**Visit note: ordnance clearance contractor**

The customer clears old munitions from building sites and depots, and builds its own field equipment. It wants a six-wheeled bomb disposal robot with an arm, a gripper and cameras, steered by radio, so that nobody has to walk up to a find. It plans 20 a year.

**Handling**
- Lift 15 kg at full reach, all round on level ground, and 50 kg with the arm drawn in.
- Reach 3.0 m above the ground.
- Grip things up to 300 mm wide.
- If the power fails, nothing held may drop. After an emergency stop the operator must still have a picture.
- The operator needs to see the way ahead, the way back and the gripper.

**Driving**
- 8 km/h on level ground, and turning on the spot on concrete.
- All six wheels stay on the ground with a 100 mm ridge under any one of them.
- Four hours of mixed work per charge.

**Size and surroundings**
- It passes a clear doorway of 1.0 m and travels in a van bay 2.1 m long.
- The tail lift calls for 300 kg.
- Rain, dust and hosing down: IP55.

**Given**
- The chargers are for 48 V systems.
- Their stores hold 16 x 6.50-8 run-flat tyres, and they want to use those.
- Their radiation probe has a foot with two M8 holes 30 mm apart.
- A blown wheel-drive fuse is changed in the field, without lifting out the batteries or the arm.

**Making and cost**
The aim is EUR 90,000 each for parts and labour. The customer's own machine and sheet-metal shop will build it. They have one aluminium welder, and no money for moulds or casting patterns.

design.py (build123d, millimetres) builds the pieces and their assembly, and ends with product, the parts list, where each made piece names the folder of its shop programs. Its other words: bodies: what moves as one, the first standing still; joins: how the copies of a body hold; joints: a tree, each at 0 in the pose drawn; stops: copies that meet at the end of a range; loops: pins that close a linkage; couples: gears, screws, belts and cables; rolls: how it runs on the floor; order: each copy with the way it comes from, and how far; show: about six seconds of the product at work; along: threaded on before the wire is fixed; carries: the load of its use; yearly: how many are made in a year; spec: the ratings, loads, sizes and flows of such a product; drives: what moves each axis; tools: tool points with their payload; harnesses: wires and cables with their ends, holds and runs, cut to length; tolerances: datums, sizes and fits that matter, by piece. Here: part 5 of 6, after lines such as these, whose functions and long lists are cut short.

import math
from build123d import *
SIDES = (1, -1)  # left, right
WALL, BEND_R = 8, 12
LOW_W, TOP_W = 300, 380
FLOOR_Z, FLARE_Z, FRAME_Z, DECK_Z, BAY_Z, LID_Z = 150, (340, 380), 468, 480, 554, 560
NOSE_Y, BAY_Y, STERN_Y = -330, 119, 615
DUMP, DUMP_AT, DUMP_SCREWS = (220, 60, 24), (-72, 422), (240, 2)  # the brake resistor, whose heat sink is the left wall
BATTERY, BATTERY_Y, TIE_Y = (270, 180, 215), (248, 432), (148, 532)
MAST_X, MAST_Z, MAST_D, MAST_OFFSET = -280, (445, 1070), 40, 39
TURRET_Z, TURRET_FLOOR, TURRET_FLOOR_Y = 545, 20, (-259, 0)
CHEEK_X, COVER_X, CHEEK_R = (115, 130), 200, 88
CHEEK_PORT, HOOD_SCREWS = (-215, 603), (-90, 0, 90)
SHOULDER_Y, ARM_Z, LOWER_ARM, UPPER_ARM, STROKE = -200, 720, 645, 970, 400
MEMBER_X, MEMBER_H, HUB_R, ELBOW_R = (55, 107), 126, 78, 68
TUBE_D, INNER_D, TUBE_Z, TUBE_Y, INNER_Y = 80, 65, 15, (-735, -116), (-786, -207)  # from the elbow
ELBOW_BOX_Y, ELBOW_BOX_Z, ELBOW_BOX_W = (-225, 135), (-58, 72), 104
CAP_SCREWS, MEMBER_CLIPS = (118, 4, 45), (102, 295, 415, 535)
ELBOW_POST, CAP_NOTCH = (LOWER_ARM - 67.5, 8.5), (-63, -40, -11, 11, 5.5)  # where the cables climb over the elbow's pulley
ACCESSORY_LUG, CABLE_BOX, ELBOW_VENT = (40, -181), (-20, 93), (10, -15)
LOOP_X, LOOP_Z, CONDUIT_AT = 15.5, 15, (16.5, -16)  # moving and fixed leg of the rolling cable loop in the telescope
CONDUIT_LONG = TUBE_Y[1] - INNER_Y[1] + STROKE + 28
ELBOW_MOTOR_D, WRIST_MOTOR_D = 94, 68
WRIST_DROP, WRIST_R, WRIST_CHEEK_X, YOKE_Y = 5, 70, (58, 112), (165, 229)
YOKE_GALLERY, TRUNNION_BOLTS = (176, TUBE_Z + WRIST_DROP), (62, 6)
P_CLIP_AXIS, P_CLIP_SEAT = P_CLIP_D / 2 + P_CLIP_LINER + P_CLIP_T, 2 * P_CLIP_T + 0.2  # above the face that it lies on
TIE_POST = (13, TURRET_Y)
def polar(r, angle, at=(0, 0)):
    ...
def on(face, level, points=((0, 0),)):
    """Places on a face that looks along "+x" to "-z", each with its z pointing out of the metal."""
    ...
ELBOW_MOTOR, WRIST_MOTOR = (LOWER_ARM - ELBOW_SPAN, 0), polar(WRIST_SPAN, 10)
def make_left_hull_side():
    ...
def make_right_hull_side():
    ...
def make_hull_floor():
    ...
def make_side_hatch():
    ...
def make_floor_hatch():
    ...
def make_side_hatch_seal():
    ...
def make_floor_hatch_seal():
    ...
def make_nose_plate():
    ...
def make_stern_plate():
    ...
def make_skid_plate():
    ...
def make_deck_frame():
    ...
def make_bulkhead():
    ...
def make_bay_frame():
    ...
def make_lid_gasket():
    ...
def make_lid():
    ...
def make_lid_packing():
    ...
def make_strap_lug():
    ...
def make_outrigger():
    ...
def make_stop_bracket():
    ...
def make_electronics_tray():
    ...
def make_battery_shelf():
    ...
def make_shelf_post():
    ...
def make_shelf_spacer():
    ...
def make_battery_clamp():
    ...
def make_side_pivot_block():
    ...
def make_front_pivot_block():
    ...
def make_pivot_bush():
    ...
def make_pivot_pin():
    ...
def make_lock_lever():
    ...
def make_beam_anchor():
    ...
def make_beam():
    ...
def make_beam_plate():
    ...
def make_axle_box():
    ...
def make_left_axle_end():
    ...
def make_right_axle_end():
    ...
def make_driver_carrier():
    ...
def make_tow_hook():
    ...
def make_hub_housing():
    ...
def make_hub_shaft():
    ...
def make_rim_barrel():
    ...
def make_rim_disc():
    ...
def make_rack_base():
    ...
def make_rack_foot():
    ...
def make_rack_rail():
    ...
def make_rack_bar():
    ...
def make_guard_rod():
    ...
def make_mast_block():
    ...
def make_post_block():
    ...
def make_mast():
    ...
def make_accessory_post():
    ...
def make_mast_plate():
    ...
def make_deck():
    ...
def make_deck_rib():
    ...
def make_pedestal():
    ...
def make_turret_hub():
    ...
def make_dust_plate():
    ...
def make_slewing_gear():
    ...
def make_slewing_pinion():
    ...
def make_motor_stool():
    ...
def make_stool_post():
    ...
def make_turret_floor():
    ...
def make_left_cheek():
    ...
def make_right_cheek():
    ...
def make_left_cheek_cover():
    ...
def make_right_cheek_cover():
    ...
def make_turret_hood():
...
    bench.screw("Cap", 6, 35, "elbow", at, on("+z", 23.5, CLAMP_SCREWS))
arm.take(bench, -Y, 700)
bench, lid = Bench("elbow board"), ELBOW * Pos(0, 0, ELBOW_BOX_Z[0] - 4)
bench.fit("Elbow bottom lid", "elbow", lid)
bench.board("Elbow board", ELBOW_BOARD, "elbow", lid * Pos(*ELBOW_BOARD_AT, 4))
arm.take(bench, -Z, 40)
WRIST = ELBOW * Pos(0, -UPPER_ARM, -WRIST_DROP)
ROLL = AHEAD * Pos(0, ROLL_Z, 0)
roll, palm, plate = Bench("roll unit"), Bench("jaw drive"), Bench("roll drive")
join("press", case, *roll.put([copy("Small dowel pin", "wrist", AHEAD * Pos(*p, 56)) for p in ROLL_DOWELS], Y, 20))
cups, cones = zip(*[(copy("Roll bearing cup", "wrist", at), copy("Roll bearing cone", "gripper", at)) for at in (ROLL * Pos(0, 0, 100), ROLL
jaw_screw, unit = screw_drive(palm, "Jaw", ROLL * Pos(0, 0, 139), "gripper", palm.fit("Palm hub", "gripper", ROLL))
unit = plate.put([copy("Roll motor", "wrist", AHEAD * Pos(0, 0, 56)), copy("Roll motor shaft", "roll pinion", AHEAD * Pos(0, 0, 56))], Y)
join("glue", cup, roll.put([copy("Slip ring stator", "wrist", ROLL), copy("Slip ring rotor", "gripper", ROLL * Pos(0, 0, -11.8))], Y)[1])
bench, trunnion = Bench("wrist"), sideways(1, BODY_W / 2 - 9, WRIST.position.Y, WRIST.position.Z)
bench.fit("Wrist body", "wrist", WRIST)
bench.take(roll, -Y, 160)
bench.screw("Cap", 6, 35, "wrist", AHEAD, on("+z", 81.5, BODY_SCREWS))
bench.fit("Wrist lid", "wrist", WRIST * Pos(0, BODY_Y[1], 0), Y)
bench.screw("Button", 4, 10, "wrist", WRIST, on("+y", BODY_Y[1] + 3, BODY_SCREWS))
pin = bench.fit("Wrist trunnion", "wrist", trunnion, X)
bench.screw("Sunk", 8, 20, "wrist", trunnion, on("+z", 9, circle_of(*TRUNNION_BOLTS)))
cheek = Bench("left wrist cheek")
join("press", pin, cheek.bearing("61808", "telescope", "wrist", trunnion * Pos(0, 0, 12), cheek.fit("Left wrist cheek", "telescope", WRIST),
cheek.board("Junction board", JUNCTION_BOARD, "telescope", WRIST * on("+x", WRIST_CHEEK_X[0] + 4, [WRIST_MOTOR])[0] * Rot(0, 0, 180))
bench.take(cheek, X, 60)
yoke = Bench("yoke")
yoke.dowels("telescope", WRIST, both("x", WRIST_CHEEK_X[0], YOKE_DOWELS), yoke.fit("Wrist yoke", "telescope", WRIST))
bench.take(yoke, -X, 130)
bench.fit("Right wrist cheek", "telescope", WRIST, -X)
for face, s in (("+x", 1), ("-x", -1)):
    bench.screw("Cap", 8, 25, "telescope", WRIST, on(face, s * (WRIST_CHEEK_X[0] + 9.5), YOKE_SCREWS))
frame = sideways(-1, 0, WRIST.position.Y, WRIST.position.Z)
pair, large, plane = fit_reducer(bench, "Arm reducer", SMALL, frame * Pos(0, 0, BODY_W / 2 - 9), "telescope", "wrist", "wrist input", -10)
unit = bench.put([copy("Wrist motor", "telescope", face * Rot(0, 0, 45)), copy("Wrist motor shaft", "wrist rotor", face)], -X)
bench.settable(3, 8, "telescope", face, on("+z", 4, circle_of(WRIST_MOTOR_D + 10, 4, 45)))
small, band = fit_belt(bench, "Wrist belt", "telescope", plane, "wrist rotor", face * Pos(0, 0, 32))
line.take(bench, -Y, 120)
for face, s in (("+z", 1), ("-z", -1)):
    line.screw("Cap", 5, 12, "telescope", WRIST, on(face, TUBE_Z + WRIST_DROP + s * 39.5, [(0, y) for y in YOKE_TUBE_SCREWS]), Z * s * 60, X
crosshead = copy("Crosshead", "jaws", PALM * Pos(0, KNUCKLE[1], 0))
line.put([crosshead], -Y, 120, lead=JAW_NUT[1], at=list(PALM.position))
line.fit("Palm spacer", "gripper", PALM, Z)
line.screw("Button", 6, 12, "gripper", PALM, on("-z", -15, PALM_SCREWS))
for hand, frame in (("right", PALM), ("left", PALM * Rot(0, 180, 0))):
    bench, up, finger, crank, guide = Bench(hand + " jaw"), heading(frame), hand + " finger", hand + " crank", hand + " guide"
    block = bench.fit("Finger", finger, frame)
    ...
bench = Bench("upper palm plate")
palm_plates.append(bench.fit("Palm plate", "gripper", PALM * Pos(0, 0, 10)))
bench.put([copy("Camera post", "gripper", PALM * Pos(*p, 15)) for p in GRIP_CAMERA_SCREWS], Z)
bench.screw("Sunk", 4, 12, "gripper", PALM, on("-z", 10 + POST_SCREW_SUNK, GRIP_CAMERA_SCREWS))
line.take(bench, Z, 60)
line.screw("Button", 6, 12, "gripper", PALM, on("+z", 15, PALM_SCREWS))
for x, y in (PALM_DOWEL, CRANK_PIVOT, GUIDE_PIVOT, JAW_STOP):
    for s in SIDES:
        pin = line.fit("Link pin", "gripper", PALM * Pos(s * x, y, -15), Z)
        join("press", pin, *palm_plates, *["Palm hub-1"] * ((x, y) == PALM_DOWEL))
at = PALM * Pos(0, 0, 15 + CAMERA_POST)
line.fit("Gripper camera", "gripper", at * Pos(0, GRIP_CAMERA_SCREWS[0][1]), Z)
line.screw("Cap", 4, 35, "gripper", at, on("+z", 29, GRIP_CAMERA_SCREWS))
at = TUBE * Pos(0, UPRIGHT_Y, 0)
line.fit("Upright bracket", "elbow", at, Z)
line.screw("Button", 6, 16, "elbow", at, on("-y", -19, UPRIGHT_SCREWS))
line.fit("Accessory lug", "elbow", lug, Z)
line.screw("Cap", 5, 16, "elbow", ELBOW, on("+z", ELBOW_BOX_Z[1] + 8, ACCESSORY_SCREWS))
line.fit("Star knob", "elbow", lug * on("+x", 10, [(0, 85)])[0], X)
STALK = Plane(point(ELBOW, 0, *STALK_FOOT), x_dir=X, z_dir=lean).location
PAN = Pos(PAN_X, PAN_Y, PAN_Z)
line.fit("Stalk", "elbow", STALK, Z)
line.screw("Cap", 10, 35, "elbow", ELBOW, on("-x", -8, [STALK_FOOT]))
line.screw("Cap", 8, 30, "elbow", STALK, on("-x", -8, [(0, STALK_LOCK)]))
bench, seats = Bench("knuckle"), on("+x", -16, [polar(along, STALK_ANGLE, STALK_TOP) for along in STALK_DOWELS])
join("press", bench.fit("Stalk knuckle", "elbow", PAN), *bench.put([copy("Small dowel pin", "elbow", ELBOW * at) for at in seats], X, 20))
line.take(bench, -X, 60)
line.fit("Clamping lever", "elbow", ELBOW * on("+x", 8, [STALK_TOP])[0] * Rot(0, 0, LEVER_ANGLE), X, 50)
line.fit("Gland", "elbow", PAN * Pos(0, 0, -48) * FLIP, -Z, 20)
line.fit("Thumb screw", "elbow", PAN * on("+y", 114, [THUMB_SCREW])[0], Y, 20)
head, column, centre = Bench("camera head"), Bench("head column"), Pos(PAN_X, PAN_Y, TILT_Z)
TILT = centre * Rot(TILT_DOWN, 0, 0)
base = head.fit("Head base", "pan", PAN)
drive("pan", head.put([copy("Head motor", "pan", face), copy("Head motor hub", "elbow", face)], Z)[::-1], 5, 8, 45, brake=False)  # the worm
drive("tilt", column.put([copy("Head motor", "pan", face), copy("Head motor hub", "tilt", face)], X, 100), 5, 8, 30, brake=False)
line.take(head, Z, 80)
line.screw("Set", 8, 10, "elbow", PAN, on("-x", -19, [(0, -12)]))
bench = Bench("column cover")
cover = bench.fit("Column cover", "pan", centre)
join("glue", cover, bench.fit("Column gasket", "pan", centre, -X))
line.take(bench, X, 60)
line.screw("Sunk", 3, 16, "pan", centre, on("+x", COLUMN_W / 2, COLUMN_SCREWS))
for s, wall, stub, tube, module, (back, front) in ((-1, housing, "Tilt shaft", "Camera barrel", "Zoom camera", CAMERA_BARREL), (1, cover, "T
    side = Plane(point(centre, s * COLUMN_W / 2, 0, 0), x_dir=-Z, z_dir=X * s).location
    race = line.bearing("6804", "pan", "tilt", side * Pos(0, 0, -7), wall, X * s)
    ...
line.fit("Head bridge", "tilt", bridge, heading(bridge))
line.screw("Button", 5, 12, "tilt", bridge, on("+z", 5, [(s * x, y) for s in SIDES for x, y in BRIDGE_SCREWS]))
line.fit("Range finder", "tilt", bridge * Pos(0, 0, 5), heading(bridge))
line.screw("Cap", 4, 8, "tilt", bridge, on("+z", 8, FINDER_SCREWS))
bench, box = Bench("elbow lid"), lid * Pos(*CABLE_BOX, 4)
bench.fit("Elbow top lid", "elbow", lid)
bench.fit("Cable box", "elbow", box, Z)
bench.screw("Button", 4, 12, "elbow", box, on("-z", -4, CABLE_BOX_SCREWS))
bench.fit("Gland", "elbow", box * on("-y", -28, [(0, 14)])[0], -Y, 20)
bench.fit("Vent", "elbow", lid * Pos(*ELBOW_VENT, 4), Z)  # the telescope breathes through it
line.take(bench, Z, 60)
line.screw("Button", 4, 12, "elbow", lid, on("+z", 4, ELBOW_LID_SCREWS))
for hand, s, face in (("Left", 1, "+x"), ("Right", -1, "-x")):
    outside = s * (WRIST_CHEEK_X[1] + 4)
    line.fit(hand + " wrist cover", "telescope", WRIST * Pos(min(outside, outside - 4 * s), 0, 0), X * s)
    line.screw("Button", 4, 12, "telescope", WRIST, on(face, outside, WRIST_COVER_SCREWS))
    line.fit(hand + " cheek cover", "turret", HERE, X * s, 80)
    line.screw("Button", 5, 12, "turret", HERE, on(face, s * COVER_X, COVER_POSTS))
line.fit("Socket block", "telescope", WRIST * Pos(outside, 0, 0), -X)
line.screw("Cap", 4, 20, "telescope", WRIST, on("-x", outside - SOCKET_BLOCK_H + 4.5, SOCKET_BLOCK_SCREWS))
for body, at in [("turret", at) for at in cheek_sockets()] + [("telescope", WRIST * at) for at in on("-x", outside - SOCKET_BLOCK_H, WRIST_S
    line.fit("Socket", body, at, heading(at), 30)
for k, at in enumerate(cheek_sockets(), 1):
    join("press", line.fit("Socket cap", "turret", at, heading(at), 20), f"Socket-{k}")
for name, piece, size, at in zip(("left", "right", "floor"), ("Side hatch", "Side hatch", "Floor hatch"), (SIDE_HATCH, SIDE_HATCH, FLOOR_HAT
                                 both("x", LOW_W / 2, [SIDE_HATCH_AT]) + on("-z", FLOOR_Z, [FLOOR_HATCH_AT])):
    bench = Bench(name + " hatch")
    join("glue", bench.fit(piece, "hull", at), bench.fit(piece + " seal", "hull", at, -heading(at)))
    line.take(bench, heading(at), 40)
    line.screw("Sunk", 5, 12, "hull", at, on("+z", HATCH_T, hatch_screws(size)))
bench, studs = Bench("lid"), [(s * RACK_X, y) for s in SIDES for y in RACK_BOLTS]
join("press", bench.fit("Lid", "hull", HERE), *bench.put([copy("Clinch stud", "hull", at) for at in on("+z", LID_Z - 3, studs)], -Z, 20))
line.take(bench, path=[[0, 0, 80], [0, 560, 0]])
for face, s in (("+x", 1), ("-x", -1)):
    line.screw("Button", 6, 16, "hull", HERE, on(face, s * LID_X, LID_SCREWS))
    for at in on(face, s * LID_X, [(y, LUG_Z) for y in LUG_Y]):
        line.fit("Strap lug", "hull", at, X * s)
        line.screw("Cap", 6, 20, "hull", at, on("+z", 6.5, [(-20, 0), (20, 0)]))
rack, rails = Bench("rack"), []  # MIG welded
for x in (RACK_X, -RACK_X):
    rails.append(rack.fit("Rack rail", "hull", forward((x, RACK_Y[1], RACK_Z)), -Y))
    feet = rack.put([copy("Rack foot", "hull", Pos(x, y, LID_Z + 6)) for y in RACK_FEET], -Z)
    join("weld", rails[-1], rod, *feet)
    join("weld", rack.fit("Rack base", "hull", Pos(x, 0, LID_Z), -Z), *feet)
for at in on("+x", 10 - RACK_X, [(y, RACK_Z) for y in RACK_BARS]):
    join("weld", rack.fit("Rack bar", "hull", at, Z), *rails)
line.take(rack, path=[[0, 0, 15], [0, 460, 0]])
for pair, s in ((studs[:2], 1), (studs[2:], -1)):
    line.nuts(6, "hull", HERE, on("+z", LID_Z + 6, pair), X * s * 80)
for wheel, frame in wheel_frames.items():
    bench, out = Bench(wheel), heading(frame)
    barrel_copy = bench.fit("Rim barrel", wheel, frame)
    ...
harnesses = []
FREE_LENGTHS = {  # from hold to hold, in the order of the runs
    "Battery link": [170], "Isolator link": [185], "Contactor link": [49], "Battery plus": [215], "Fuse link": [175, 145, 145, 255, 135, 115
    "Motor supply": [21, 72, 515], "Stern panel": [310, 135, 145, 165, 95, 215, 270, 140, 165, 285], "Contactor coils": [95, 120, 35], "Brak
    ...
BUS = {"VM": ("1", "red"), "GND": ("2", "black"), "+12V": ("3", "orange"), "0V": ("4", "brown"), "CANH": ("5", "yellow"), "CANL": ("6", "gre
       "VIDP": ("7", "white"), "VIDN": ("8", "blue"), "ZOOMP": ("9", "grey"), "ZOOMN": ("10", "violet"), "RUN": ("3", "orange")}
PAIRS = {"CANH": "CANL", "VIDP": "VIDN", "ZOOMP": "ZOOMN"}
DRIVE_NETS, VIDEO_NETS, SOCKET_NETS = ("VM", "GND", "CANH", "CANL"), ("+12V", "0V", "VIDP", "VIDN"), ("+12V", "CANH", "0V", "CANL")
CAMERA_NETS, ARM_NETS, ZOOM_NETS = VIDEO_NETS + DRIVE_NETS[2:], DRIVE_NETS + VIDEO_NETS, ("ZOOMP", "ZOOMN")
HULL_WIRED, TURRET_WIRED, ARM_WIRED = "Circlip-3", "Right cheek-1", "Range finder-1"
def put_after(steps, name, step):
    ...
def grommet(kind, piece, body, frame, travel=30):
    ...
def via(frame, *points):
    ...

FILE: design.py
class Harness:
    def __init__(self, name, after):
        self.ends, self.holds, self.runs, self.wires, self.cables = {}, {}, [], [], []
        harnesses.append({"name": name, "after": after, **vars(self)})
        self.lengths = iter(FREE_LENGTHS.get(name, ()))

    def plug(self, name, board, ref, **words):
        self.ends[name] = {"board": board, "ref": ref, "keyed": "coloured marker sleeve", **words}

    def end(self, name, piece, by, frame, at, out, **words):
        self.ends[name] = {"on": piece, "by": by, "at": list(point(frame, *at)), "out": list(heading(frame, out).normalized()), **words}
        if by.startswith("ring"):
            self.ends[name]["row"] = list(heading(frame))

    def hold(self, name, frame, at, along, **words):
        self.holds[name] = {"at": list(point(frame, *at)), "along": list(heading(frame, along).normalized()), **words}

    def gland(self, name, number, piece="Gland"):
        self.hold(name, places[piece][number - 1], (0, 0, 5), Z, by=f"{piece}-{number}")

    def mount(self, name, piece, body, frame, stuck, high=7.5, **words):
        """A tie on an adhesive mount; the bundle lies along the frame's x."""
        base = copy("Tie mount", body, frame)
        join("glue", base, piece)
        out = heading(frame)
        aside = X * 400 if body == "front axle" or "lid" in piece else Z * 500 if body in ("hull", "elbow") and abs(out.Z) < 0.5 else Y * 200 if body == "wrist" else out * 400
        put_after(line.steps, stuck, {"put": [base], "path": [list(out * 45), list(aside)]})
        self.hold(name, frame, (0, 0, high), X, tie=base, **words)

    def run(self, *way, **words):
        steps = []
        for p in way[:-1]:
            steps += [p, next(self.lengths, 0)] if isinstance(p, str) else [list(p)]
        self.runs.append({"via": steps + [way[-1]], **words})

    def wire(self, net, start, end, size, amps=0.1):
        self.wires.append([net, start, end, size, amps])

    def bus(self, start, end, nets, gauge=22, amps=2, first=None, second=None, low=(24, 1), **names):
        """Silicone wires and screened pairs of the bus; low: gauge and amps of its small supply; first and second: the nets
        in the order of that end's pins, if it isn't the bus's; names: what a net is called behind its fuse."""
        names = {"0V": "GND", **names}
        pins = {net: [str(order.index(net) + 1) if order else BUS[net][0] for order in (first, second)] for net in nets}
        for net in nets:
            if net in PAIRS:
                self.cable("2x0.08 screened twisted pair robot cable", 1.9, start, end, [[names.get(core, core), *pins[core], BUS[core][1], 0.05] for core in (net, PAIRS[net])])
            elif net not in PAIRS.values():
                size, load = (gauge, amps) if net in DRIVE_NETS[:2] else low
                self.wire(names.get(net, net), f"{start}.{pins[net][0]}", f"{end}.{pins[net][1]}", f"AWG{size} silicone {BUS[net][1]}", load)

    def cable(self, kind, d, start, end, cores=()):
        self.cables.append({"kind": kind, "d": d, "from": start, "to": end, **({"cores": cores} if cores else {})})

    def strip(self, name, body, frame, at, along):
        """Where a cable's jacket ends, and its cores go on."""
        self.ends[name] = {"by": "strip", "body": body, "at": list(point(frame, *at)), "along": list(heading(frame, along))}

    def straight(self, start, end, nets, size="AWG26 silicone", amps=0.1, loaded=2):
        for pin, (net, colour) in enumerate(zip(nets.split(), "red black yellow green white blue orange violet grey brown pink turquoise".split()), 1):
            self.wire(net, f"{start}.{pin}", f"{end}.{pin}", f"{size} {colour}", amps if pin <= loaded else 0.05)


def cores_of(nets, amps=0.1):
    return [[net, str(pin), str(pin), colour, amps] for pin, (net, colour) in enumerate(zip(nets.split(), "brown blue black white yellow green grey violet".split()), 1)]


def wall_mount(loom, name, s, y, z, high=7):
    loom.mount(name, walls[s < 0], "hull", on("-x" if s > 0 else "+x", s * (TOP_W / 2 - WALL), [(y, z)])[0], "Tray mount-1", high, after=HULL_WIRED)


# Battery, isolator, fuses and contactors: laid in the open hull, and only the rings on the poles wait for the batteries
POWER, CONTROL, HEAVY, BATTERIES_IN = "Power board-1", "Control board-1", "6 mm2 silicone ", "Nut M8-1"
cells, relays, fuses, isolator, pole = places["Battery"], places["Contactor"], places["Fuse block"][0], places["Isolator"][0] * FLIP, BATTERY[2] + 5
for name, net, after, first, second, way in (
        ("Battery link", "MID", BATTERIES_IN, ("Battery-1", cells[0], (-90, 0, pole), Y), ("Battery-2", cells[1], (-90, 0, pole), -Y), ()),
        ("Isolator link", "BAT", HULL_WIRED, ("Isolator-1", isolator, (0, -10, 38), -X), ("Fuse block-1", fuses, (-22, 0, 24), -Y), ((40, 580, 398), (4, 581, 420))),
        ("Contactor link", "HALF", HULL_WIRED, ("Contactor-1", relays[0], (-12, 0, 58), (24, 65, 0)), ("Contactor-2", relays[1], (12, 0, 58), (-24, -65, 0)), ())):
    loom = Harness(name, after)
    for key, (piece, *where) in (("a", first), ("b", second)):
        loom.end(key, piece, "ring M6", *where)
    loom.run("a", *way, "b")
    loom.wire(net, "a.1", "b.1", HEAVY + "red", 40)
loom = Harness("Battery plus", HULL_WIRED)
loom.end("pole", "Battery-2", "ring M6", cells[1], (90, 0, pole), Y, after=BATTERIES_IN)
loom.end("switch", "Isolator-1", "ring M6", isolator, (0, 10, 38), (-1, 2, 0))
loom.run("pole", (92, 525, 512), (105, 570, 490), "switch")
loom.wire("CELLS", "pole.1", "switch.1", HEAVY + "red", 40)
loom = Harness("Fuse link", HULL_WIRED)
loom.end("fuse", "Fuse block-1", "ring M6", fuses, (22, 0, 24), X)
loom.end("relay", "Contactor-1", "ring M6", relays[0], (12, 0, 58), (1, 1, 0))
for key, y in (("back", 480), ("middle", 340), ("front", 200)):
    wall_mount(loom, key, 1, y, 465, 8)
for key, y in (("flare", 60), ("low", -70)):
    loom.mount(key, walls[0], "hull", on("-x", LOW_W / 2 - WALL, [(y, 300)])[0], "Tray mount-1", 8)
loom.run("fuse", (95, 555, 470), (150, 535, 465), "back", "middle", "front", (165, 145, 435), (132, 115, 330), "flare", "low", (126, -115, 255), "relay")
loom.wire("FUSED", "fuse.1", "relay.1", HEAVY + "red", 40)
loom = Harness("Motor supply", HULL_WIRED)
loom.plug("board", POWER, "J1")
loom.end("plus", "Contactor-2", "ring M6", relays[1], (-12, 0, 58), (-1, 1, 0))
loom.end("minus", "Battery-1", "ring M6", cells[0], (90, 0, pole), -Y, after=BATTERIES_IN)
loom.hold("fork", HERE, (46, -41, 199), (0, -2, 1))
loom.run("board", "fork", "plus")
loom.run("fork", (52, -60, 222), (66, -20, 268), (66, 90, 340), (80, 138, 470), (88, 165, 515), "minus")
loom.wire("VM", "plus.1", "board.2", HEAVY + "red", 40)
loom.wire("GND", "minus.1", "board.1", HEAVY + "black", 40)

loom = Harness("Stern panel", HULL_WIRED)
loom.plug("board", POWER, "J2")
loom.end("feed", "Fuse block-1", "spade 4.8", fuses, (5, 0, 24), Z)
loom.end("charge", "Fuse block-1", "spade 6.3", fuses, (-6, 0, 24), Z)
loom.end("key", "Key switch-1", "screw", places["Key switch"][0], (0, 0, -45), -Z, pitch=8)
loom.end("stop", "Stop button-1", "screw", places["Stop button"][0], (0, 0, -45), -Z, pitch=4.5)
loom.end("socket", "Charge socket-1", "solder", places["Charge socket"][0], (0, 0, -20), -Z, pitch=7)
loom.end("minus", "Battery-1", "ring M6", cells[0], (90, 0, pole + 1.5), Y, after=BATTERIES_IN)
for key, y in (("front", 160), ("middle", 290), ("back", 430)):
    wall_mount(loom, key, 1, y, 430, 8.5)
loom.hold("stern", HERE, (100, 540, 395), -X)

loom.run("board", (100, 55, 275), (150, 90, 405), "front", "middle", "back", (155, 520, 410), "stern", cover="braid")
loom.run("stern", (52, 542, 415), "key")
loom.run("stern", (-20, 542, 400), (-68, 545, 420), "stop", cover="ties")
loom.run("stern", (-90, 550, 388), "socket")
loom.run("stern", (45, 534, 440), "feed")
loom.run("stern", (20, 534, 430), "charge")
loom.run("middle", (150, 250, 450), (146, 295, 505), (120, 335, 512), (92, 310, 508), "minus")
for net, start, end, colour, amps in (("KEY", "feed.1", "key.1", "red", 3.7), ("VKEY", "key.2", "board.1", "orange", 3.7), ("VKEY", "board.2", "stop.1", "orange", 0.6),
                                      ("STOP1", "stop.2", "board.3", "yellow", 0.6), ("VKEY", "board.4", "stop.3", "orange", 1.5), ("STOP2", "stop.4", "board.5", "white", 1.5)):
    loom.wire(net, start, end, "AWG20 silicone " + colour, amps)
loom.wire("CHARGER", "socket.1", "charge.1", "AWG14 silicone red", 12)
loom.wire("GND", "socket.2", "minus.1", "AWG14 silicone black", 12)

loom = Harness("Contactor coils", HULL_WIRED)
loom.plug("board", POWER, "J3")
loom.hold("fork", HERE, (76, -40, 200), -Y)
loom.run("board", (85, 10, 220), "fork")
for k, way in ((1, [(52, -80, 200), (55, -115, 200)]), (2, [])):
    loom.end(f"k{k}", f"Contactor-{k}", "lead", relays[k - 1], (*polar(23, 120), 18), (*polar(1, 120), 0))
    loom.run("fork", *way, f"k{k}")
    loom.wire(f"STOP{k}", f"board.{2 * k - 1}", f"k{k}.1", "AWG22 silicone red")
    loom.wire("COIL", f"board.{2 * k}", f"k{k}.2", "AWG22 silicone black")

loom = Harness("Brake resistor lead", HULL_WIRED)
loom.plug("board", POWER, "J13")
loom.end("unit", "Brake resistor-1", "lead", dump, (97, 18, DUMP[2]), Z)
loom.run("board", (92, 88, 290), (112, 42, 385), "unit", cover="ties")
loom.wire("GND", "board.1", "unit.1", "AWG12 silicone black", 18)
loom.wire("V9", "board.2", "unit.2", "AWG12 silicone red", 18)

loom = Harness("Beam locks", HULL_WIRED)
loom.plug("board", POWER, "J14")
loom.mount("floor", floor, "hull", Pos(0, 300, FLOOR_Z + WALL) * Rot(0, 0, 90), "Tray mount-1", 7)
loom.run("board", (-70, 125, 225), (-30, 140, 180), (0, 165, 168), (0, 230, 166), "floor", cover="sleeve")
for k, s in enumerate(SIDES):
    loom.end(f"valve{k}", f"Lock cylinder-{k + 1}", "lead", places["Lock cylinder"][k], (118, 0, 45), X)
    loom.run("floor", (s * 20, 330, 170), (s * 75, 310, 175), (s * 100, 305, 215), f"valve{k}")
    loom.wire("VALVE", f"board.{2 * k + 1}", f"valve{k}.1", "AWG24 silicone red", 0.2)
    loom.wire("LOCKS", f"board.{2 * k + 2}", f"valve{k}.2", "AWG24 silicone black", 0.2)
loom = Harness("Axle lock", HULL_WIRED)
loom.plug("board", POWER, "J15")
loom.end("valve", "Lock cylinder-3", "lead", places["Lock cylinder"][2], (103, 0, 58), Z)
loom.mount("wall", walls[1], "hull", on("+x", WALL - LOW_W / 2, [(-60, 290)])[0], "Tray mount-1", 6.5)
loom.run("board", (-120, 5, 260), "wall", (-95, -125, 305), "valve", cover="twisted")
loom.straight("board", "valve", "VALVE LOCKS", "AWG24 silicone", 0.2)

# Control board
radio = places["Radio"][0]
loom = Harness("Control link", HULL_WIRED)
loom.plug("power", POWER, "J12")
loom.plug("control", CONTROL, "J1")
loom.run("power", (-55, -5, 230), (-36, -85, 230), "control", cover="twisted")
loom.straight("power", "control", "+12V GND +12VA GND CANH CANL ENABLE UNLOCK PRECHARGE VOLTS BUS STOPPED", "AWG22 silicone", 2.5, 4)
loom = Harness("Radio link", HULL_WIRED)
loom.plug("control", CONTROL, "J2")
loom.end("radio", "Radio-1", "JST XH 6", radio, (0, -15, 30), Z, row=[1, 0, 0])
loom.run("control", (-68, -86, 238), "radio", cover="twisted")
loom.straight("control", "radio", "+12VH GND TX RX OUTP OUTN", amps=0.9)
for name, ref, piece, k, nets, x, way in (("Nose camera", "J3", "Drive camera", 1, "+12VC GND NOSEP NOSEN", 10, [(-15, -200, 250), (8, -270, 275)]),
                                          ("Left lamp", "J5", "Nose lamp", 2, "+12VL LAMP", 100, [(25, -220, 262)]),
                                          ("Right lamp", "J6", "Nose lamp", 1, "+12VR LAMP", -110, [(-105, -230, 255)])):
    loom = Harness(name, HULL_WIRED)
    loom.plug("control", CONTROL, ref)
    loom.end("unit", f"{piece}-{k}", "lead", places[piece][k - 1], (0, 0, -16), -Z)
    loom.mount("nose", nose, "hull", Plane((x, NOSE_Y + WALL, 320), x_dir=Z, z_dir=Y).location, "Tray mount-1", 6.5)
    loom.run("control", *way, "nose", "unit", cover="twisted")
    loom.straight("control", "unit", nets, amps=0.4)
loom = Harness("Stern camera", HULL_WIRED)
loom.plug("control", CONTROL, "J4", fitted_in_place=True)
loom.end("unit", "Drive camera-2", "lead", places["Drive camera"][1], (0, 0, -16), -Z)
for key, y in (("front", 0), ("middle", 230), ("back", 470)):
    wall_mount(loom, key, -1, y, 445, 7)
loom.run("control", (-125, -90, 350), "front", "middle", "back", (-140, 555, 470), "unit", cover="twisted")
loom.straight("control", "unit", "+12VC GND STERNP STERNN")
loom.mount("stern", stern, "hull", on("-y", STERN_Y - WALL, [(45, 515)])[0], "Tray mount-1", 6.5)
for k, way in enumerate(([(-165, 550, 470)], [(-120, 550, 505), (-20, 580, 517), "stern", (120, 580, 515)])):
    loom.end(f"lamp{k}", f"Tail lamp-{k + 1}", "JST PH 2", places["Tail lamp"][k], (0, 0, -14), -Z)
    loom.run("back", *way, f"lamp{k}", cover="twisted")
    loom.wire("+12VT", f"control.{5 + 2 * k}", f"lamp{k}.1", "AWG26 silicone red")
    loom.wire("LAMP", f"control.{6 + 2 * k}", f"lamp{k}.2", "AWG26 silicone black")

loom = Harness("Probe lead", "Probe-1")
loom.plug("control", CONTROL, "J8", fitted_in_place=True)
loom.end("probe", "Probe-1", "lead", PROBE, (308, -36, 0), -Z)
loom.gland("gland", 1)
loom.run("control", (10, -190, 300), (110, -265, 415), "gland", (270, -262, 428), "probe")
loom.cable("3x0.25 cable", 5.6, "control", "probe", cores_of("+12VP GND PULSE"))

loom = Harness("Mast leads", "@mast")  # clipped to the outrigger's leg inboard of the tyre, they cross to the mast behind its sweep
loom.plug("control", CONTROL, "J7", fitted_in_place=True)
loom.end("link", "Radio-1", "SMA", radio, (-36, 15, 30), Z, fitted_in_place=True, keyed="reverse polarity")
loom.end("fix", "Radio-1", "SMA", radio, (-36, -10, 30), Z, fitted_in_place=True, keyed="standard polarity")
loom.end("whip", "Whip-1", "lead", places["Whip"][0], (0, 0, -14), -Z)
loom.end("puck", "Satellite puck-1", "SMA", places["Satellite puck"][0], (0, 0, -22), -Z, fitted_in_place=True)
loom.end("beacon", "Beacon-1", "M5 2", places["Beacon"][0], (0, -15, 9), -Y, fitted_in_place=True)
loom.hold("fork", HERE, (-120, -45, 330), (-1, 1, 3))
for key, y in (("front", 40), ("middle", 230), ("back", 400)):
    wall_mount(loom, key, -1, y, 420, 8)
loom.gland("gland", 1, "Mast gland")
loom.hold("clip", CLIP, (0, 0, P_CLIP_AXIS), Y, by="P-clip liner-1")
loom.gland("puck block", 1, "Block gland")
loom.gland("beacon block", 2, "Block gland")
for key, at in (("foot", (*polar(23, 160), MAST_Z[0] + 13)), ("low", (-22, 0, 680)), ("high", (-22, 0, 900)), ("side", (0, -22, 700))):
    loom.hold(key, MAST, at, Z, tie="Mast-1")
for key in ("control", "link", "fix"):
    loom.run(key, "fork")
loom.run("fork", "front", "middle", "back", cover="ties")
loom.run("back", (-148, 490, 414), "gland", "clip", cover="shrink")  # lined with adhesive, so that the gland seals on it
loom.run("clip", *via(MAST, (35, 2, 414), (6, 2, 426), (0, 0, 460)), "whip")
loom.run("clip", *via(MAST, (38, 10, 416), (-6, 12, 426)), "foot", cover="sleeve")
loom.run("foot", *via(MAST, (-38, -2, 482), (-58, -12, 506)), "puck block", "low", *via(MAST, (-50, 0, 790)), "high", "puck")
loom.run("foot", "beacon block", "side", *via(MAST, (26, -8, 830)), "beacon")
loom.cable("coax RG316", 2.5, "link", "whip")
loom.cable("coax RG316", 2.5, "fix", "puck")
loom.cable("2x0.14 cable", 2.6, "control", "beacon", cores_of("+12VB BEACON"))

# Wheel drives: their supply passes through the hollow pivots. A motor is plugged in through its hub's hole while the hub is
# held a hand's width off; its leads then lie half round the brake, or in a loop in the axle box.
for k, (body, frame) in enumerate(PIVOTS.items()):
    beam = "beam" in body
    loom = Harness(body.capitalize() + " supply", driver_boards[body][1] if beam else "@front drivers")
    if beam:
        loom.mount("hull", floor, "hull", Pos(20 - 40 * k, 165, FLOOR_Z + WALL) * Rot(0, 0, 90), "Tray mount-1", 9, after=HULL_WIRED)
    else:
        for key, y in (("hull", -65), ("second", -150)):
            loom.mount(key, "Electronics tray-1", "hull", tray * Pos(29, y) * Rot(0, 0, -90), "Electronics tray-1", 9, after=HULL_WIRED)
    loom.mount("pin", f"Pivot pin-{k + 1}", body, frame * on("-z", -26, [(0, 29)])[0] * Rot(0, 0, -90), f"Pivot pin-{k + 1}", 9)
    loom.run("hull", *["second"][beam:], *via(frame, (0, 0, 100), (0, -6, -15), (0, 6, -35)), "pin", cover="braid")
    for j, board in enumerate(driver_boards[body]):
        number = 2 * k + j + 1
        motor = places["Wheel motor"][number - 1]
        loom.plug(f"out{j}", POWER, f"J{3 + number}", after=HULL_WIRED)
        loom.plug(f"in{j}", board, "J1")
        loom.run(f"out{j}", "hull")
        loom.run("pin", f"in{j}")
        loom.bus(f"out{j}", f"in{j}", DRIVE_NETS + ("RUN",), 18, 8.8, low=(24, 0.25), VM=f"V{number}>VM")
        leads = Harness(f"Wheel motor {number}", "@" + list(wheel_frames)[number - 1] + " hub")
        leads.plug("phases", board, "J2")
        leads.plug("sensors", board, "J3")
        if beam:
            tail = motor * Rot(0, 0, 180 * j)
            leads.end("motor", f"Wheel motor-{number}", "lead", tail, (-37, 0, -131), -X)
            ways = [via(tail, *[(*polar(50, s * angle), -131) for angle in (150, 110, 70)], (62, s * 44, -112)) for s in (-1, 1)]
        else:
            leads.end("motor", f"Wheel motor-{number}", "lead", motor, (-37, 0, -131), -X)
            ways = [[(SIDES[j] * x, y, z + up) for x, y, z in ((170, -520, 235), (120, -500, 268), (95, -430, 268), (60, -420, 245), (50, -465, 215))] for up in (0, 12)]
        leads.run("motor", *ways[0], "phases")
        leads.run("motor", *ways[1], "sensors", cover="twisted")
        for pin, (net, colour) in enumerate(zip("PHU PHV PHW +12V GND HALLA HALLB HALLC RUN BRAKE".split(), "yellow green blue red black yellow green blue orange white".split()), 1):
            leads.wire(net, f"motor.{pin}", *((f"phases.{(4, 2, 1)[pin - 1]}", "AWG12 silicone " + colour, 19) if pin < 4 else (f"sensors.{pin - 3}", "AWG26 silicone " + colour, 0.2)))

loom = Harness("Turret motor lead", "@slewing unit")  # plugged through the empty battery bay
loom.plug("board", POWER, "J11")
loom.end("motor", "Turret motor-1", "lead", places["Turret motor"][0], (37, 0, -128), X)
loom.run("board", "motor", cover="ties")
loom.bus("board", "motor", DRIVE_NETS, 16, 3.5, DRIVE_NETS, DRIVE_NETS, VM="V8")

# Turret and lower arm: the bus twists along the axes of turret, shoulder and elbow
IN_TURRET, IN_ELBOW, IN_WRIST, IN_HEAD = "Turret board-1", "Elbow board-1", "Junction board-1", "Junction board-2"
TRUNK_NETS = CAMERA_NETS + ZOOM_NETS
loom = Harness("Turret trunk", TURRET_WIRED)
loom.plug("power", POWER, "J10", after=HULL_WIRED)
loom.plug("control", CONTROL, "J9", after=HULL_WIRED)
loom.plug("supply", IN_TURRET, "J1", fitted_in_place=True)
loom.plug("signals", IN_TURRET, "J7", fitted_in_place=True)
loom.hold("post", Pos(*TIE_POST), (-9, 0, 243), Z, tie=tie_post, after=HULL_WIRED)
loom.gland("gland", 1, "Large gland")
loom.run("power", (-15, -15, 240), (2, -70, 215), (4, -110, 205), "post", cover="ties")
loom.run("control", (-14, -105, 232), (-2, -95, 215), (3, -118, 208), "post")
loom.run("post", "gland", (0, -160, 615), (0, -200, 620), "supply")
loom.run("gland", (-8, -160, 612), (-22, -200, 615), "signals")
for pin, (net, colour) in enumerate([("V7>VM", "red")] * 2 + [("GND", "black")] * 2, 1):
    loom.wire(net, f"power.{pin}", f"supply.{pin}", "AWG14 silicone " + colour, 12)
loom.bus("control", "signals", TRUNK_NETS, first=TRUNK_NETS, second=TRUNK_NETS, low=(22, 2.5), **{"+12V": "+12VA>+12V", "CANH": "ARMH>CANH", "CANL": "ARML>CANL"})

loom = Harness("Shoulder motor lead", TURRET_WIRED)
loom.plug("board", IN_TURRET, "J4")
loom.end("motor", "Shoulder motor-1", "lead", cross, (37.5, -150, 0), -X)
loom.run("board", (22, -205, 618), (16, -185, 605), "motor")
loom.bus("board", "motor", DRIVE_NETS, 16, 8, DRIVE_NETS, DRIVE_NETS, VM="V4")

for k, (hand, s) in enumerate(zip(("Left", "Right"), SIDES)):
    loom, member = Harness(hand + " lower arm", f"Shoulder belt-{k + 1}"), Pos(0, SHOULDER_Y, ARM_Z)
    way = lambda *points: via(member, *[(s * x, y, z) for x, y, z in points])
    loom.plug("drive", IN_TURRET, f"J{6 - k}", after=TURRET_WIRED)
    loom.plug("bus", IN_TURRET, f"J{2 + k}", fitted_in_place=True, after=TURRET_WIRED)
    loom.end("motor", f"Elbow motor-{k + 1}", "Micro-Fit 2x2", member, (s * 76, ELBOW_MOTOR[0] - ELBOW_MOTOR_D / 2, 0), -Y, fitted_in_place=True, after=f"Elbow belt-{k + 1}")
    loom.mount("cheek", "Turret floor-1", "turret", Plane((s * 98, CHEEK_PORT[0] - 10, TURRET_Z + TURRET_FLOOR), x_dir=X * s, z_dir=Z).location, "Turret floor-1", 9.5 - k, after=TURRET_WIRED)
    for j, y in enumerate(MEMBER_CLIPS[:4 if s > 0 else 1]):
        loom.mount(f"clip{j}", members[k], "shoulder", sideways(s, MEMBER_X[0] + 5, SHOULDER_Y + y, ARM_Z), members[k], 9.5 - 2 * k, after=f"Elbow belt-{k + 1}")
    loom.run("drive", "cheek")
    loom.run("bus", "cheek")
    loom.run("cheek", *way((122, -15, -122), (160, -14, -112), (180, -12, -85), (187, -4, -25), (176, 0, 0), (100, 0, 0), (84, 18, 0), (80, 70, 2)), "clip0")
    loom.run("clip0", "motor")
    loom.bus("drive", "motor", DRIVE_NETS, 20, 2.9, DRIVE_NETS, DRIVE_NETS, VM=f"V{6 - k}")
    if s > 0:
        loom.plug("elbow", IN_ELBOW, "J1", fitted_in_place=True)
        loom.hold("post", member, (97, ELBOW_POST[0] + 3, 0), (4, 3, 0), tie=elbow_posts[0], after="Elbow belt-1")
        loom.mount("box", elbow_box, "elbow", ELBOW * on("-x", 44, [(82, 20)])[0], "Elbow box-1", 9)
        loom.run("clip0", *way(*[(76, *polar(52, angle, ELBOW_MOTOR)) for angle in (155, 125, 90, 55)], (76, 258, 16)), "clip1", "clip2", "clip3",
                 *way((77, 561, 0)), "post", *way((118, 606, 0), (115, 638, 0), (98, 645, 0), (32, 645, 0), (17, 660, -4), (24, 695, 8)), "box",
                 *way((22, 755, 22), (-8, 755, 8)), "elbow", cover="ties")
        loom.bus("bus", "elbow", ARM_NETS + ZOOM_NETS, 18, 5.1, low=(22, 2), VM="V2>VM")
        loom.wire("V2>VM", "bus.11", "elbow.11", "AWG18 silicone red", 5.1)
        loom.wire("GND", "bus.12", "elbow.12", "AWG18 silicone black", 5.1)
    else:
        for j in (0, 1):
            loom.end(f"socket{j}", f"Socket-{j + 1}", "solder", places["Socket"][j], (0, 0, -9), -Z)
        loom.mount("wall", "Right cheek-1", "turret", member * Plane((-CHEEK_X[1], 80, -56), x_dir=Y + Z, z_dir=-X).location, "Right cheek-1", 7)
        loom.run("cheek", *way((122, -12, -124), (143, 10, -112)), "wall", "socket0", cover="ties")
        loom.run("socket0", "socket1")
        for ends in (("bus", "socket0"), ("socket0", "socket1")):
            loom.bus(*ends, SOCKET_NETS, first=SOCKET_NETS, second=SOCKET_NETS, low=(24, 0.5), **{"+12V": "+12VS"})

# Upper arm: through the conduit, then a rolling loop beside the screw guard, laid before the tubes slide over it.
# It ends in a plug on the wrist's board, so that the wrist comes off whole.
loom = Harness("Telescope motor lead", ARM_WIRED)
loom.plug("board", IN_ELBOW, "J4")
loom.end("motor", "Telescope motor-1", "lead", places["Telescope motor"][0], (-8, -8, -128), -Z)
loom.run("board", "motor")
loom.bus("board", "motor", DRIVE_NETS, 20, 3.5, DRIVE_NETS, DRIVE_NETS, VM="V4")

loom, conduit = Harness("Upper arm", "@nut carrier"), places["Conduit"][0]
loom.plug("elbow", IN_ELBOW, "J2", fitted_in_place=True, after="@elbow board")
loom.plug("wrist", IN_WRIST, "J1", after="@wrist")
for key, z in (("root", 5), ("tip", CONDUIT_LONG - 5)):
    loom.hold(key, conduit, (0, 0, z), Z, by="glue", on="Conduit-1")
for key, s in zip(("carrier", "return"), SIDES):
    frame = forward(point(TUBE, s * LOOP_X, INNER_Y[1] - 10, LOOP_Z))
    loom.hold(key, frame, (0, 0, 5), Z, by=grommet("Loop grommet", "Nut carrier-1", "telescope", frame))
bend = TUBE_Y[1] - CONDUIT_LONG - 25
loom.run("elbow", *via(ELBOW, (16, 85, -8), (12, 30, -20), (16, -60, -8)), "root", cover="ties")
loom.run("root", "tip", *via(TUBE, (14, bend, -20), (14, bend - 20, 0), (14, bend, 20), (14, INNER_Y[1] - 70, 20)), "carrier")
loom.run("carrier", *via(TUBE, (0, INNER_Y[1] + 40, LOOP_Z)), "return", *via(TUBE, (-LOOP_X, -660, 8)),
         *via(WRIST, (-10, 215, 18), (20, 177, 14), (62, 176, 14), (92, 170, 12), (104, 148, 10)), "wrist", cover="ties")
loom.bus("elbow", "wrist", ARM_NETS, 18, 6.1, VM="V2>VM")

loom = Harness("Right wrist", "Wrist belt-1")
loom.plug("drive", IN_WRIST, "J5")
loom.plug("bus", IN_WRIST, "J3")
loom.end("pitch", "Wrist motor-1", "Micro-Fit 2x2", WRIST, (-84, WRIST_MOTOR[0] + WRIST_MOTOR_D / 2, WRIST_MOTOR[1]), Y, fitted_in_place=True)
loom.end("socket", "Socket-3", "solder", places["Socket"][2], (0, 0, -9), -Z)
frame = WRIST * on("-x", -38, [YOKE_GALLERY])[0]
loom.hold("yoke", frame, (0, 0, 5), Z, by=grommet("Yoke grommet", "Wrist yoke-1", "telescope", frame))
loom.hold("fork", WRIST, (72, YOKE_GALLERY[0], YOKE_GALLERY[1] + 6), X)
loom.run("drive", *via(WRIST, (104, 145, 32)), "fork", "yoke", *via(WRIST, (-64, *YOKE_GALLERY)), "pitch")
loom.run("bus", *via(WRIST, (100, 155, 26)), "fork")
loom.run("yoke", *via(WRIST, (-64, *YOKE_GALLERY)), "socket")
loom.bus("drive", "pitch", DRIVE_NETS, 20, 2.8, DRIVE_NETS, DRIVE_NETS, VM="V5")
loom.bus("bus", "socket", SOCKET_NETS, first=SOCKET_NETS, second=SOCKET_NETS, **{"+12V": "+12VS"})

loom = Harness("Wrist body", "@roll unit")
loom.plug("drive", IN_WRIST, "J6", after="@left wrist cheek")
loom.plug("bus", IN_WRIST, "J2", after="@left wrist cheek")

loom.end("roll", "Roll motor-1", "Micro-Fit 2x2", places["Roll motor"][0], (0, -8, -135), -Z)
loom.end("ring", "Slip ring stator-1", "lead", ROLL, (0, 0, -35), -Z)
loom.mount("cheek", "Left wrist cheek-1", "telescope", WRIST * on("+x", WRIST_CHEEK_X[0] + 12, [(52, 10)])[0], "Left wrist cheek-1", 8, after="@left wrist cheek")
loom.mount("body", "Wrist body-1", "wrist", WRIST * on("-x", 34, [(70, -36)])[0], "Wrist body-1", 8)
loom.run("drive", *via(WRIST, (102, 90, 24)), "cheek", *via(WRIST, (92, 22, 6), (86, -2, 2), (68, -4, 0), (44, 2, -2), (29, 20, -18)), "body", *via(WRIST, (12, 108, -22)), "roll")
loom.run("bus", *via(WRIST, (104, 88, 9)), "cheek")
loom.run("body", *via(WRIST, (14, 98, -52), (2, 75, -64)), "ring")
loom.bus("drive", "roll", DRIVE_NETS, 22, 1.4, DRIVE_NETS, DRIVE_NETS, VM="V6")
loom.bus("bus", "ring", ARM_NETS, 22, 1.9, low=(24, 0.25), **{"VM": "V2", "+12V": "+12VF"})

loom = Harness("Palm", "Slip ring rotor-1")
frame = ROLL * Pos(0, 23.5, 139)  # the camera's wires are potted in this sleeve with silicone, which shuts the wrist
loom.hold("sleeve", frame, (0, 0, 5), Z, by="glue", on=grommet("Cable grommet", "Palm hub-1", "gripper", frame))
loom.end("ring", "Slip ring rotor-1", "lead", ROLL, (0, 0, 5.2), Z, pitch=0.8)
loom.end("motor", "Jaw motor-1", "solder", ROLL, (0, -8, 39), -Z, after="Jaw motor-1")
loom.end("camera", "Gripper camera-1", "M8 6", places["Gripper camera"][0], (0, -24, 16), -Y, fitted_in_place=True, after="Gripper camera-1")
loom.run("ring", "motor")
loom.run("ring", *via(ROLL, (0, 12, 24), (0, 20.7, 42), (0, 20.7, 120)), "sleeve", *via(ROLL, (0, 33, 160), (0, 45, 150), (0, 45, 122), (0, 52, 112)), "camera", cover="twisted")
for end, nets, size, amps in (("motor", DRIVE_NETS, 24, 1.9), ("camera", CAMERA_NETS, 28, 0.25)):
    for pin, net in enumerate(nets, 1):
        loom.wire(net, "ring." + BUS[net][0], f"{end}.{pin}", f"AWG{size} PTFE " + ("black" if end == "camera" else BUS[net][1]), amps)

loom = Harness("Accessory lead", "Socket-4")  # its free plug is parked on the blind socket
for key, k in (("live", 3), ("parked", 4)):
    loom.end(key, f"Socket-{k}", "M12 4", places["Socket"][k - 1], (0, 0, 13), Z, exit=[0, -1, 0] if k == 3 else [0, 0, -1], keyed="coloured marker sleeve")
loom.run("live", *via(WRIST, (-170, 90, 10), (-170, 65, -50), (-170, 115, -100), (-170, 165, -60)), "parked")
loom.cables.append({"kind": "M12 sensor cable", "d": 5, "from": "live", "to": "parked", "amps": 0.5})

# Camera head: a jacketed cable outside along the stalk, from gland to gland; its cores go on through the hollow pan shaft
loom = Harness("Stalk", "@elbow lid")
loom.plug("elbow", IN_ELBOW, "J3", fitted_in_place=True, after=ARM_WIRED)
loom.plug("head", IN_HEAD, "J1", fitted_in_place=True, after="@camera head")
loom.strip("start", "elbow", box, (0, -14, 14), -Y)
loom.strip("end", "elbow", PAN, (0, 0, -32), Z)
loom.gland("knuckle", 2)
loom.gland("box", 3)
for key, z in (("low", 70), ("high", 190)):
    loom.hold(key, STALK, (0, 17, z), Z, tie="Stalk-1")
loom.mount("lid", "Elbow top lid-1", "elbow", ELBOW * Pos(CABLE_BOX[0], -90, ELBOW_BOX_Z[1] + 4) * Rot(0, 0, -90), "Elbow top lid-1", 8)
loom.run("elbow", *via(box, (0, 4, -10)), "start")
loom.run("start", "box", "lid", *via(ELBOW, (-22, -180, 85), (-14, -220, 105)), "low", "high",
         *via(PAN, (25, -35, -115), (20, 20, -150), (10, 80, -185), (2, 105, -140), (0, 60, -112), (0, 12, -100)), "knuckle", "end")
loom.run("end", *via(PAN, (0, 0, 66), (22, 0, 92), (30, -8, 135)), "head", cover="twisted")
cores = cores_of("V3 GND +12V GND CANH CANL ZOOMP ZOOMN")
loom.cable("4x2x0.25 screened twisted pair robot cable", 6, "start", "end", cores)
for (net, pin, _, colour, _), there, amps in zip(cores, "VM GND +12V GND CANH CANL VIDP VIDN".split(), (0.5, 0.5, 1.4, 1.4) + (0.05,) * 4):
    loom.wire(net, "elbow." + pin, "start." + pin, "0.25 mm2 flex " + colour, amps)
    loom.wire(net if net == there else f"{net}>{there}", "end." + pin, "head." + pin, "0.25 mm2 flex " + colour, amps)

for k, (name, way) in enumerate((("Pan motor lead", [(28, 4, 95), (26, 9, 120)]), ("Tilt motor lead", [(20, 20, 172), (30, 18, 145)]))):
    loom = Harness(name, "@camera head")
    loom.plug("board", IN_HEAD, f"J{6 - k}")
    loom.end("motor", f"Head motor-{k + 1}", "lead", places["Head motor"][k], (27, 0, 28), Z, row=[0, 1, 0])
    loom.run("motor", *via(PAN, *way), "board", cover="twisted")
    loom.straight("board", "motor", f"V{6 - k} GND CANH CANL", "AWG24 silicone", 0.25)

loom = Harness("Zoom camera lead", ARM_WIRED)
finder, zoom = places["Range finder"][0], places["Zoom camera"][0]
loom.plug("board", IN_HEAD, "J2", fitted_in_place=True, after="@camera head")
loom.end("camera", "Zoom camera-1", "Micro-Fit 2x3", zoom, (6, 0, -66), -Z, row=[1, 0, 0], after="Zoom camera-1", fitted_in_place=True)
loom.run("board", *via(centre, (30, 8, -40), (22, 0, -8), (0, 0, 0), (-70, 0, 0)), "camera")
loom.bus("board", "camera", CAMERA_NETS, second=CAMERA_NETS, low=(24, 0.5), **{"+12V": "+12VF"})
loom = Harness("Range finder lead", ARM_WIRED)
loom.end("camera", "Zoom camera-1", "Micro-Fit 2x2", zoom, (-14, 0, -66), -Z, row=[1, 0, 0], after="Zoom camera-1", fitted_in_place=True)
loom.end("finder", "Range finder-1", "M8 4", finder, (-11, 66, 16), Y, keyed="coloured marker sleeve")
loom.gland("gland", 1, "Fine gland")
loom.run("camera", "gland", *via(TILT, (-108, 178, 20), (-100, 175, 68), (-55, 155, 82)), "finder")
loom.cable("2x2x0.14 twisted pair cable", 3.8, "camera", "finder", cores_of("+12V CANH GND CANL", 0.2))
loom, lamp = Harness("Spot lamp supply", ARM_WIRED), places["Spot lamp"][0]
loom.plug("board", IN_HEAD, "J3", fitted_in_place=True, after="@camera head")
loom.end("lamp", "Spot lamp-1", "JST XH 2", lamp, (14, 0, -41), -Z, after="Spot lamp-1", fitted_in_place=True)
loom.run("board", *via(centre, (28, -22, -42), (18, -14, -14), (28, -2, 0), (45, 0, 0), (70, 0, 0)), "lamp", cover="twisted")
loom.wire("+12VS", "board.1", "lamp.1", "AWG24 silicone orange", 0.85)
loom.wire("GND", "board.3", "lamp.2", "AWG24 silicone brown", 0.85)
loom = Harness("Spot lamp lead", ARM_WIRED)
loom.end("finder", "Range finder-1", "M8 3", finder, (11, 66, 16), Y, fitted_in_place=True)
loom.end("lamp", "Spot lamp-1", "lead", lamp, (0, 0, -41), -Z)
loom.gland("gland", 1, "Small gland")
loom.run("lamp", "gland", *via(TILT, (108, 152, 20), (100, 155, 68), (55, 150, 82)), "finder")
loom.cable("2x0.34 twisted pair cable", 4.4, "finder", "lamp", [["CANH", "1", "1", "brown", 0.05], ["CANL", "3", "2", "blue", 0.05]])


def placed(name, piece):
    return [at * piece for at in places[name]]


if __name__ == "__main__":
    assembly = Compound(children=[
        *placed("Left hull side", make_left_hull_side()),  # Left hull side
        *placed("Right hull side", make_right_hull_side()),  # Right hull side
        *placed("Hull floor", make_hull_floor()),  # Hull floor
        *placed("Nose plate", make_nose_plate()),  # Nose plate
        *placed("Stern plate", make_stern_plate()),  # Stern plate
        *placed("Skid plate", make_skid_plate()),  # Skid plate
        *placed("Deck frame", make_deck_frame()),  # Deck frame
        *placed("Bulkhead", make_bulkhead()),  # Bulkhead
        *placed("Bay frame", make_bay_frame()),  # Bay frame
        *placed("Lid gasket", make_lid_gasket()),  # Lid gasket
        *placed("Lid", make_lid()),  # Lid
        *placed("Strap lug", make_strap_lug()),  # Strap lug
        *placed("Outrigger", make_outrigger()),  # Outrigger
        *placed("Stop bracket", make_stop_bracket()),  # Stop bracket
        *placed("Electronics tray", make_electronics_tray()),  # Electronics tray
        *placed("Battery shelf", make_battery_shelf()),  # Battery shelf
        *placed("Shelf post", make_shelf_post()),  # Shelf post
        *placed("Shelf spacer", make_shelf_spacer()),  # Shelf spacer
        *placed("Battery clamp", make_battery_clamp()),  # Battery clamp
        *placed("Side pivot block", make_side_pivot_block()),  # Side pivot block
        *placed("Front pivot block", make_front_pivot_block()),  # Front pivot block
        *placed("Pivot bush", make_pivot_bush()),  # Pivot bush
        *placed("Pivot pin", make_pivot_pin()),  # Pivot pin
        *placed("Lock lever", make_lock_lever()),  # Lock lever
        *placed("Beam anchor", make_beam_anchor()),  # Beam anchor
        *placed("Beam", make_beam()),  # Beam
        *placed("Beam plate", make_beam_plate()),  # Beam plate
        *placed("Axle box", make_axle_box()),  # Axle box
        *placed("Left axle end", make_left_axle_end()),  # Left axle end
        *placed("Right axle end", make_right_axle_end()),  # Right axle end

        *placed("Driver carrier", make_driver_carrier()),  # Driver carrier
        *placed("Tow hook", make_tow_hook()),  # Tow hook
        *placed("Hub housing", make_hub_housing()),  # Hub housing
        *placed("Hub shaft", make_hub_shaft()),  # Hub shaft
        *placed("Rim barrel", make_rim_barrel()),  # Rim barrel
        *placed("Rim disc", make_rim_disc()),  # Rim disc
        *placed("Rack base", make_rack_base()),  # Rack base
        *placed("Rack foot", make_rack_foot()),  # Rack foot
        *placed("Rack rail", make_rack_rail()),  # Rack rail
        *placed("Rack bar", make_rack_bar()),  # Rack bar
        *placed("Guard rod", make_guard_rod()),  # Guard rod
        *placed("Mast block", make_mast_block()),  # Mast block
        *placed("Mast", make_mast()),  # Mast
        *placed("Accessory post", make_accessory_post()),  # Accessory post
        *placed("Mast plate", make_mast_plate()),  # Mast plate
        *placed("Deck", make_deck()),  # Deck
        *placed("Deck rib", make_deck_rib()),  # Deck rib
        *placed("Pedestal", make_pedestal()),  # Pedestal
        *placed("Turret hub", make_turret_hub()),  # Turret hub
        *placed("Dust plate", make_dust_plate()),  # Dust plate
        *placed("Slewing gear", make_slewing_gear()),  # Slewing gear
        *placed("Slewing pinion", make_slewing_pinion()),  # Slewing pinion
        *placed("Motor stool", make_motor_stool()),  # Motor stool
        *placed("Stool post", make_stool_post()),  # Stool post
        *placed("Turret floor", make_turret_floor()),  # Turret floor
        *placed("Left cheek", make_left_cheek()),  # Left cheek
        *placed("Right cheek", make_right_cheek()),  # Right cheek
        *placed("Left cheek cover", make_left_cheek_cover()),  # Left cheek cover
        *placed("Right cheek cover", make_right_cheek_cover()),  # Right cheek cover
        *placed("Turret hood", make_turret_hood()),  # Turret hood
        *placed("Turret front", make_turret_front()),  # Turret front
        *placed("Hood seal", make_hood_seal()),  # Hood seal
        *placed("Bearing carrier", make_bearing_carrier()),  # Bearing carrier
        *placed("Cross shaft", make_cross_shaft()),  # Cross shaft
        *placed("Idler post", make_idler_post()),  # Idler post
        *placed("Shoulder liner", make_shoulder_liner()),  # Shoulder liner
        *placed("Elbow liner", make_elbow_liner()),  # Elbow liner
        *placed("Arm member", make_arm_member()),  # Arm member
        *placed("Member cover", make_member_cover()),  # Member cover
        *placed("Elbow cap", make_elbow_cap()),  # Elbow cap
        *placed("Tie plate", make_tie_plate()),  # Tie plate
        *placed("Elbow box", make_elbow_box()),  # Elbow box
        *placed("Elbow top lid", make_elbow_top_lid()),  # Elbow top lid
        *placed("Cable box", make_cable_box()),  # Cable box
        *placed("Elbow bottom lid", make_elbow_bottom_lid()),  # Elbow bottom lid
        *placed("Accessory lug", make_accessory_lug()),  # Accessory lug
        *placed("Outer tube", make_outer_tube()),  # Outer tube
        *placed("Inner tube", make_inner_tube()),  # Inner tube
        *placed("Guide bush", make_guide_bush()),  # Guide bush
        *placed("Wiper", make_wiper()),  # Wiper
        *placed("Wiper cap", make_wiper_cap()),  # Wiper cap
        *placed("Guide ring", make_guide_ring()),  # Guide ring
        *placed("Guide key", make_guide_key()),  # Guide key
        *placed("Nut carrier", make_nut_carrier()),  # Nut carrier
        *placed("Screw guard", make_screw_guard()),  # Screw guard
        *placed("Conduit", make_conduit()),  # Conduit
        *placed("Screw housing", make_screw_housing()),  # Screw housing
        *placed("Clamp cap", make_clamp_cap()),  # Clamp cap
        *placed("Stalk foot", make_stalk_foot()),  # Stalk foot
        *placed("Upright saddle", make_upright_saddle()),  # Upright saddle
        *placed("Upright bracket", make_upright_bracket()),  # Upright bracket
        *placed("Wrist yoke", make_wrist_yoke()),  # Wrist yoke
        *placed("Left wrist cheek", make_left_wrist_cheek()),  # Left wrist cheek
        *placed("Right wrist cheek", make_right_wrist_cheek()),  # Right wrist cheek
        *placed("Left wrist cover", make_left_wrist_cover()),  # Left wrist cover
        *placed("Right wrist cover", make_right_wrist_cover()),  # Right wrist cover
        *placed("Wrist body", make_wrist_body()),  # Wrist body
        *placed("Wrist lid", make_wrist_lid()),  # Wrist lid
        *placed("Wrist trunnion", make_wrist_trunnion()),  # Wrist trunnion
        *placed("Roll plate", make_roll_plate()),  # Roll plate
        *placed("Roll case", make_roll_case()),  # Roll case
        *placed("Roll spindle", make_roll_spindle()),  # Roll spindle
        *placed("Roll gear", make_roll_gear()),  # Roll gear
        *placed("Roll pinion", make_roll_pinion()),  # Roll pinion
        *placed("Slip ring plate", make_slip_ring_plate()),  # Slip ring plate
        *placed("Slip ring cup", make_slip_ring_cup()),  # Slip ring cup
        *placed("Palm hub", make_palm_hub()),  # Palm hub
        *placed("Palm plate", make_palm_plate()),  # Palm plate
        *placed("Palm spacer", make_palm_spacer()),  # Palm spacer
        *placed("Crosshead", make_crosshead()),  # Crosshead
        *placed("Crank link", make_crank_link()),  # Crank link
        *placed("Guide link", make_guide_link()),  # Guide link
        *placed("Finger plate", make_finger_plate()),  # Finger plate
        *placed("Finger", make_finger()),  # Finger
        *placed("Finger pad", make_finger_pad()),  # Finger pad
        *placed("Camera post", make_camera_post()),  # Camera post
        *placed("Stalk", make_stalk()),  # Stalk
        *placed("Stalk knuckle", make_stalk_knuckle()),  # Stalk knuckle
        *placed("Pan spindle", make_pan_spindle()),  # Pan spindle
        *placed("Head base", make_head_base()),  # Head base
        *placed("Head plate", make_head_plate()),  # Head plate
        *placed("Head column", make_head_column()),  # Head column
        *placed("Column cover", make_column_cover()),  # Column cover
        *placed("Tilt shaft", make_tilt_shaft()),  # Tilt shaft
        *placed("Tilt stub", make_tilt_stub()),  # Tilt stub
        *placed("Barrel ring", make_barrel_ring()),  # Barrel ring
        *placed("Head bridge", make_head_bridge()),  # Head bridge
        *placed("Camera barrel", make_camera_barrel()),  # Camera barrel
        *placed("Lamp barrel", make_lamp_barrel()),  # Lamp barrel
        *placed("Barrel cap", make_barrel_cap()),  # Barrel cap
        *placed("Barrel bezel", make_barrel_bezel()),  # Barrel bezel
        *placed("Driver board", make_driver_board()),  # Driver board
        *placed("Power board", make_power_board()),  # Power board
        *placed("Control board", make_control_board()),  # Control board
        *placed("Turret board", make_turret_board()),  # Turret board
        *placed("Elbow board", make_elbow_board()),  # Elbow board
        *placed("Junction board", make_junction_board()),  # Junction board
        *placed("Side hatch", make_side_hatch()),  # Side hatch
        *placed("Floor hatch", make_floor_hatch()),  # Floor hatch
        *placed("Side hatch seal", make_side_hatch_seal()),  # Side hatch seal
        *placed("Floor hatch seal", make_floor_hatch_seal()),  # Floor hatch seal
        *placed("Lid packing", make_lid_packing()),  # Lid packing
        *placed("Post block", make_post_block()),  # Post block
        *placed("Lap seal", make_lap_seal()),  # Lap seal
        *placed("Socket block", make_socket_block()),  # Socket block
        *placed("Column gasket", make_column_gasket()),  # Column gasket
        *placed("Camera hood", make_camera_hood()),  # Camera hood
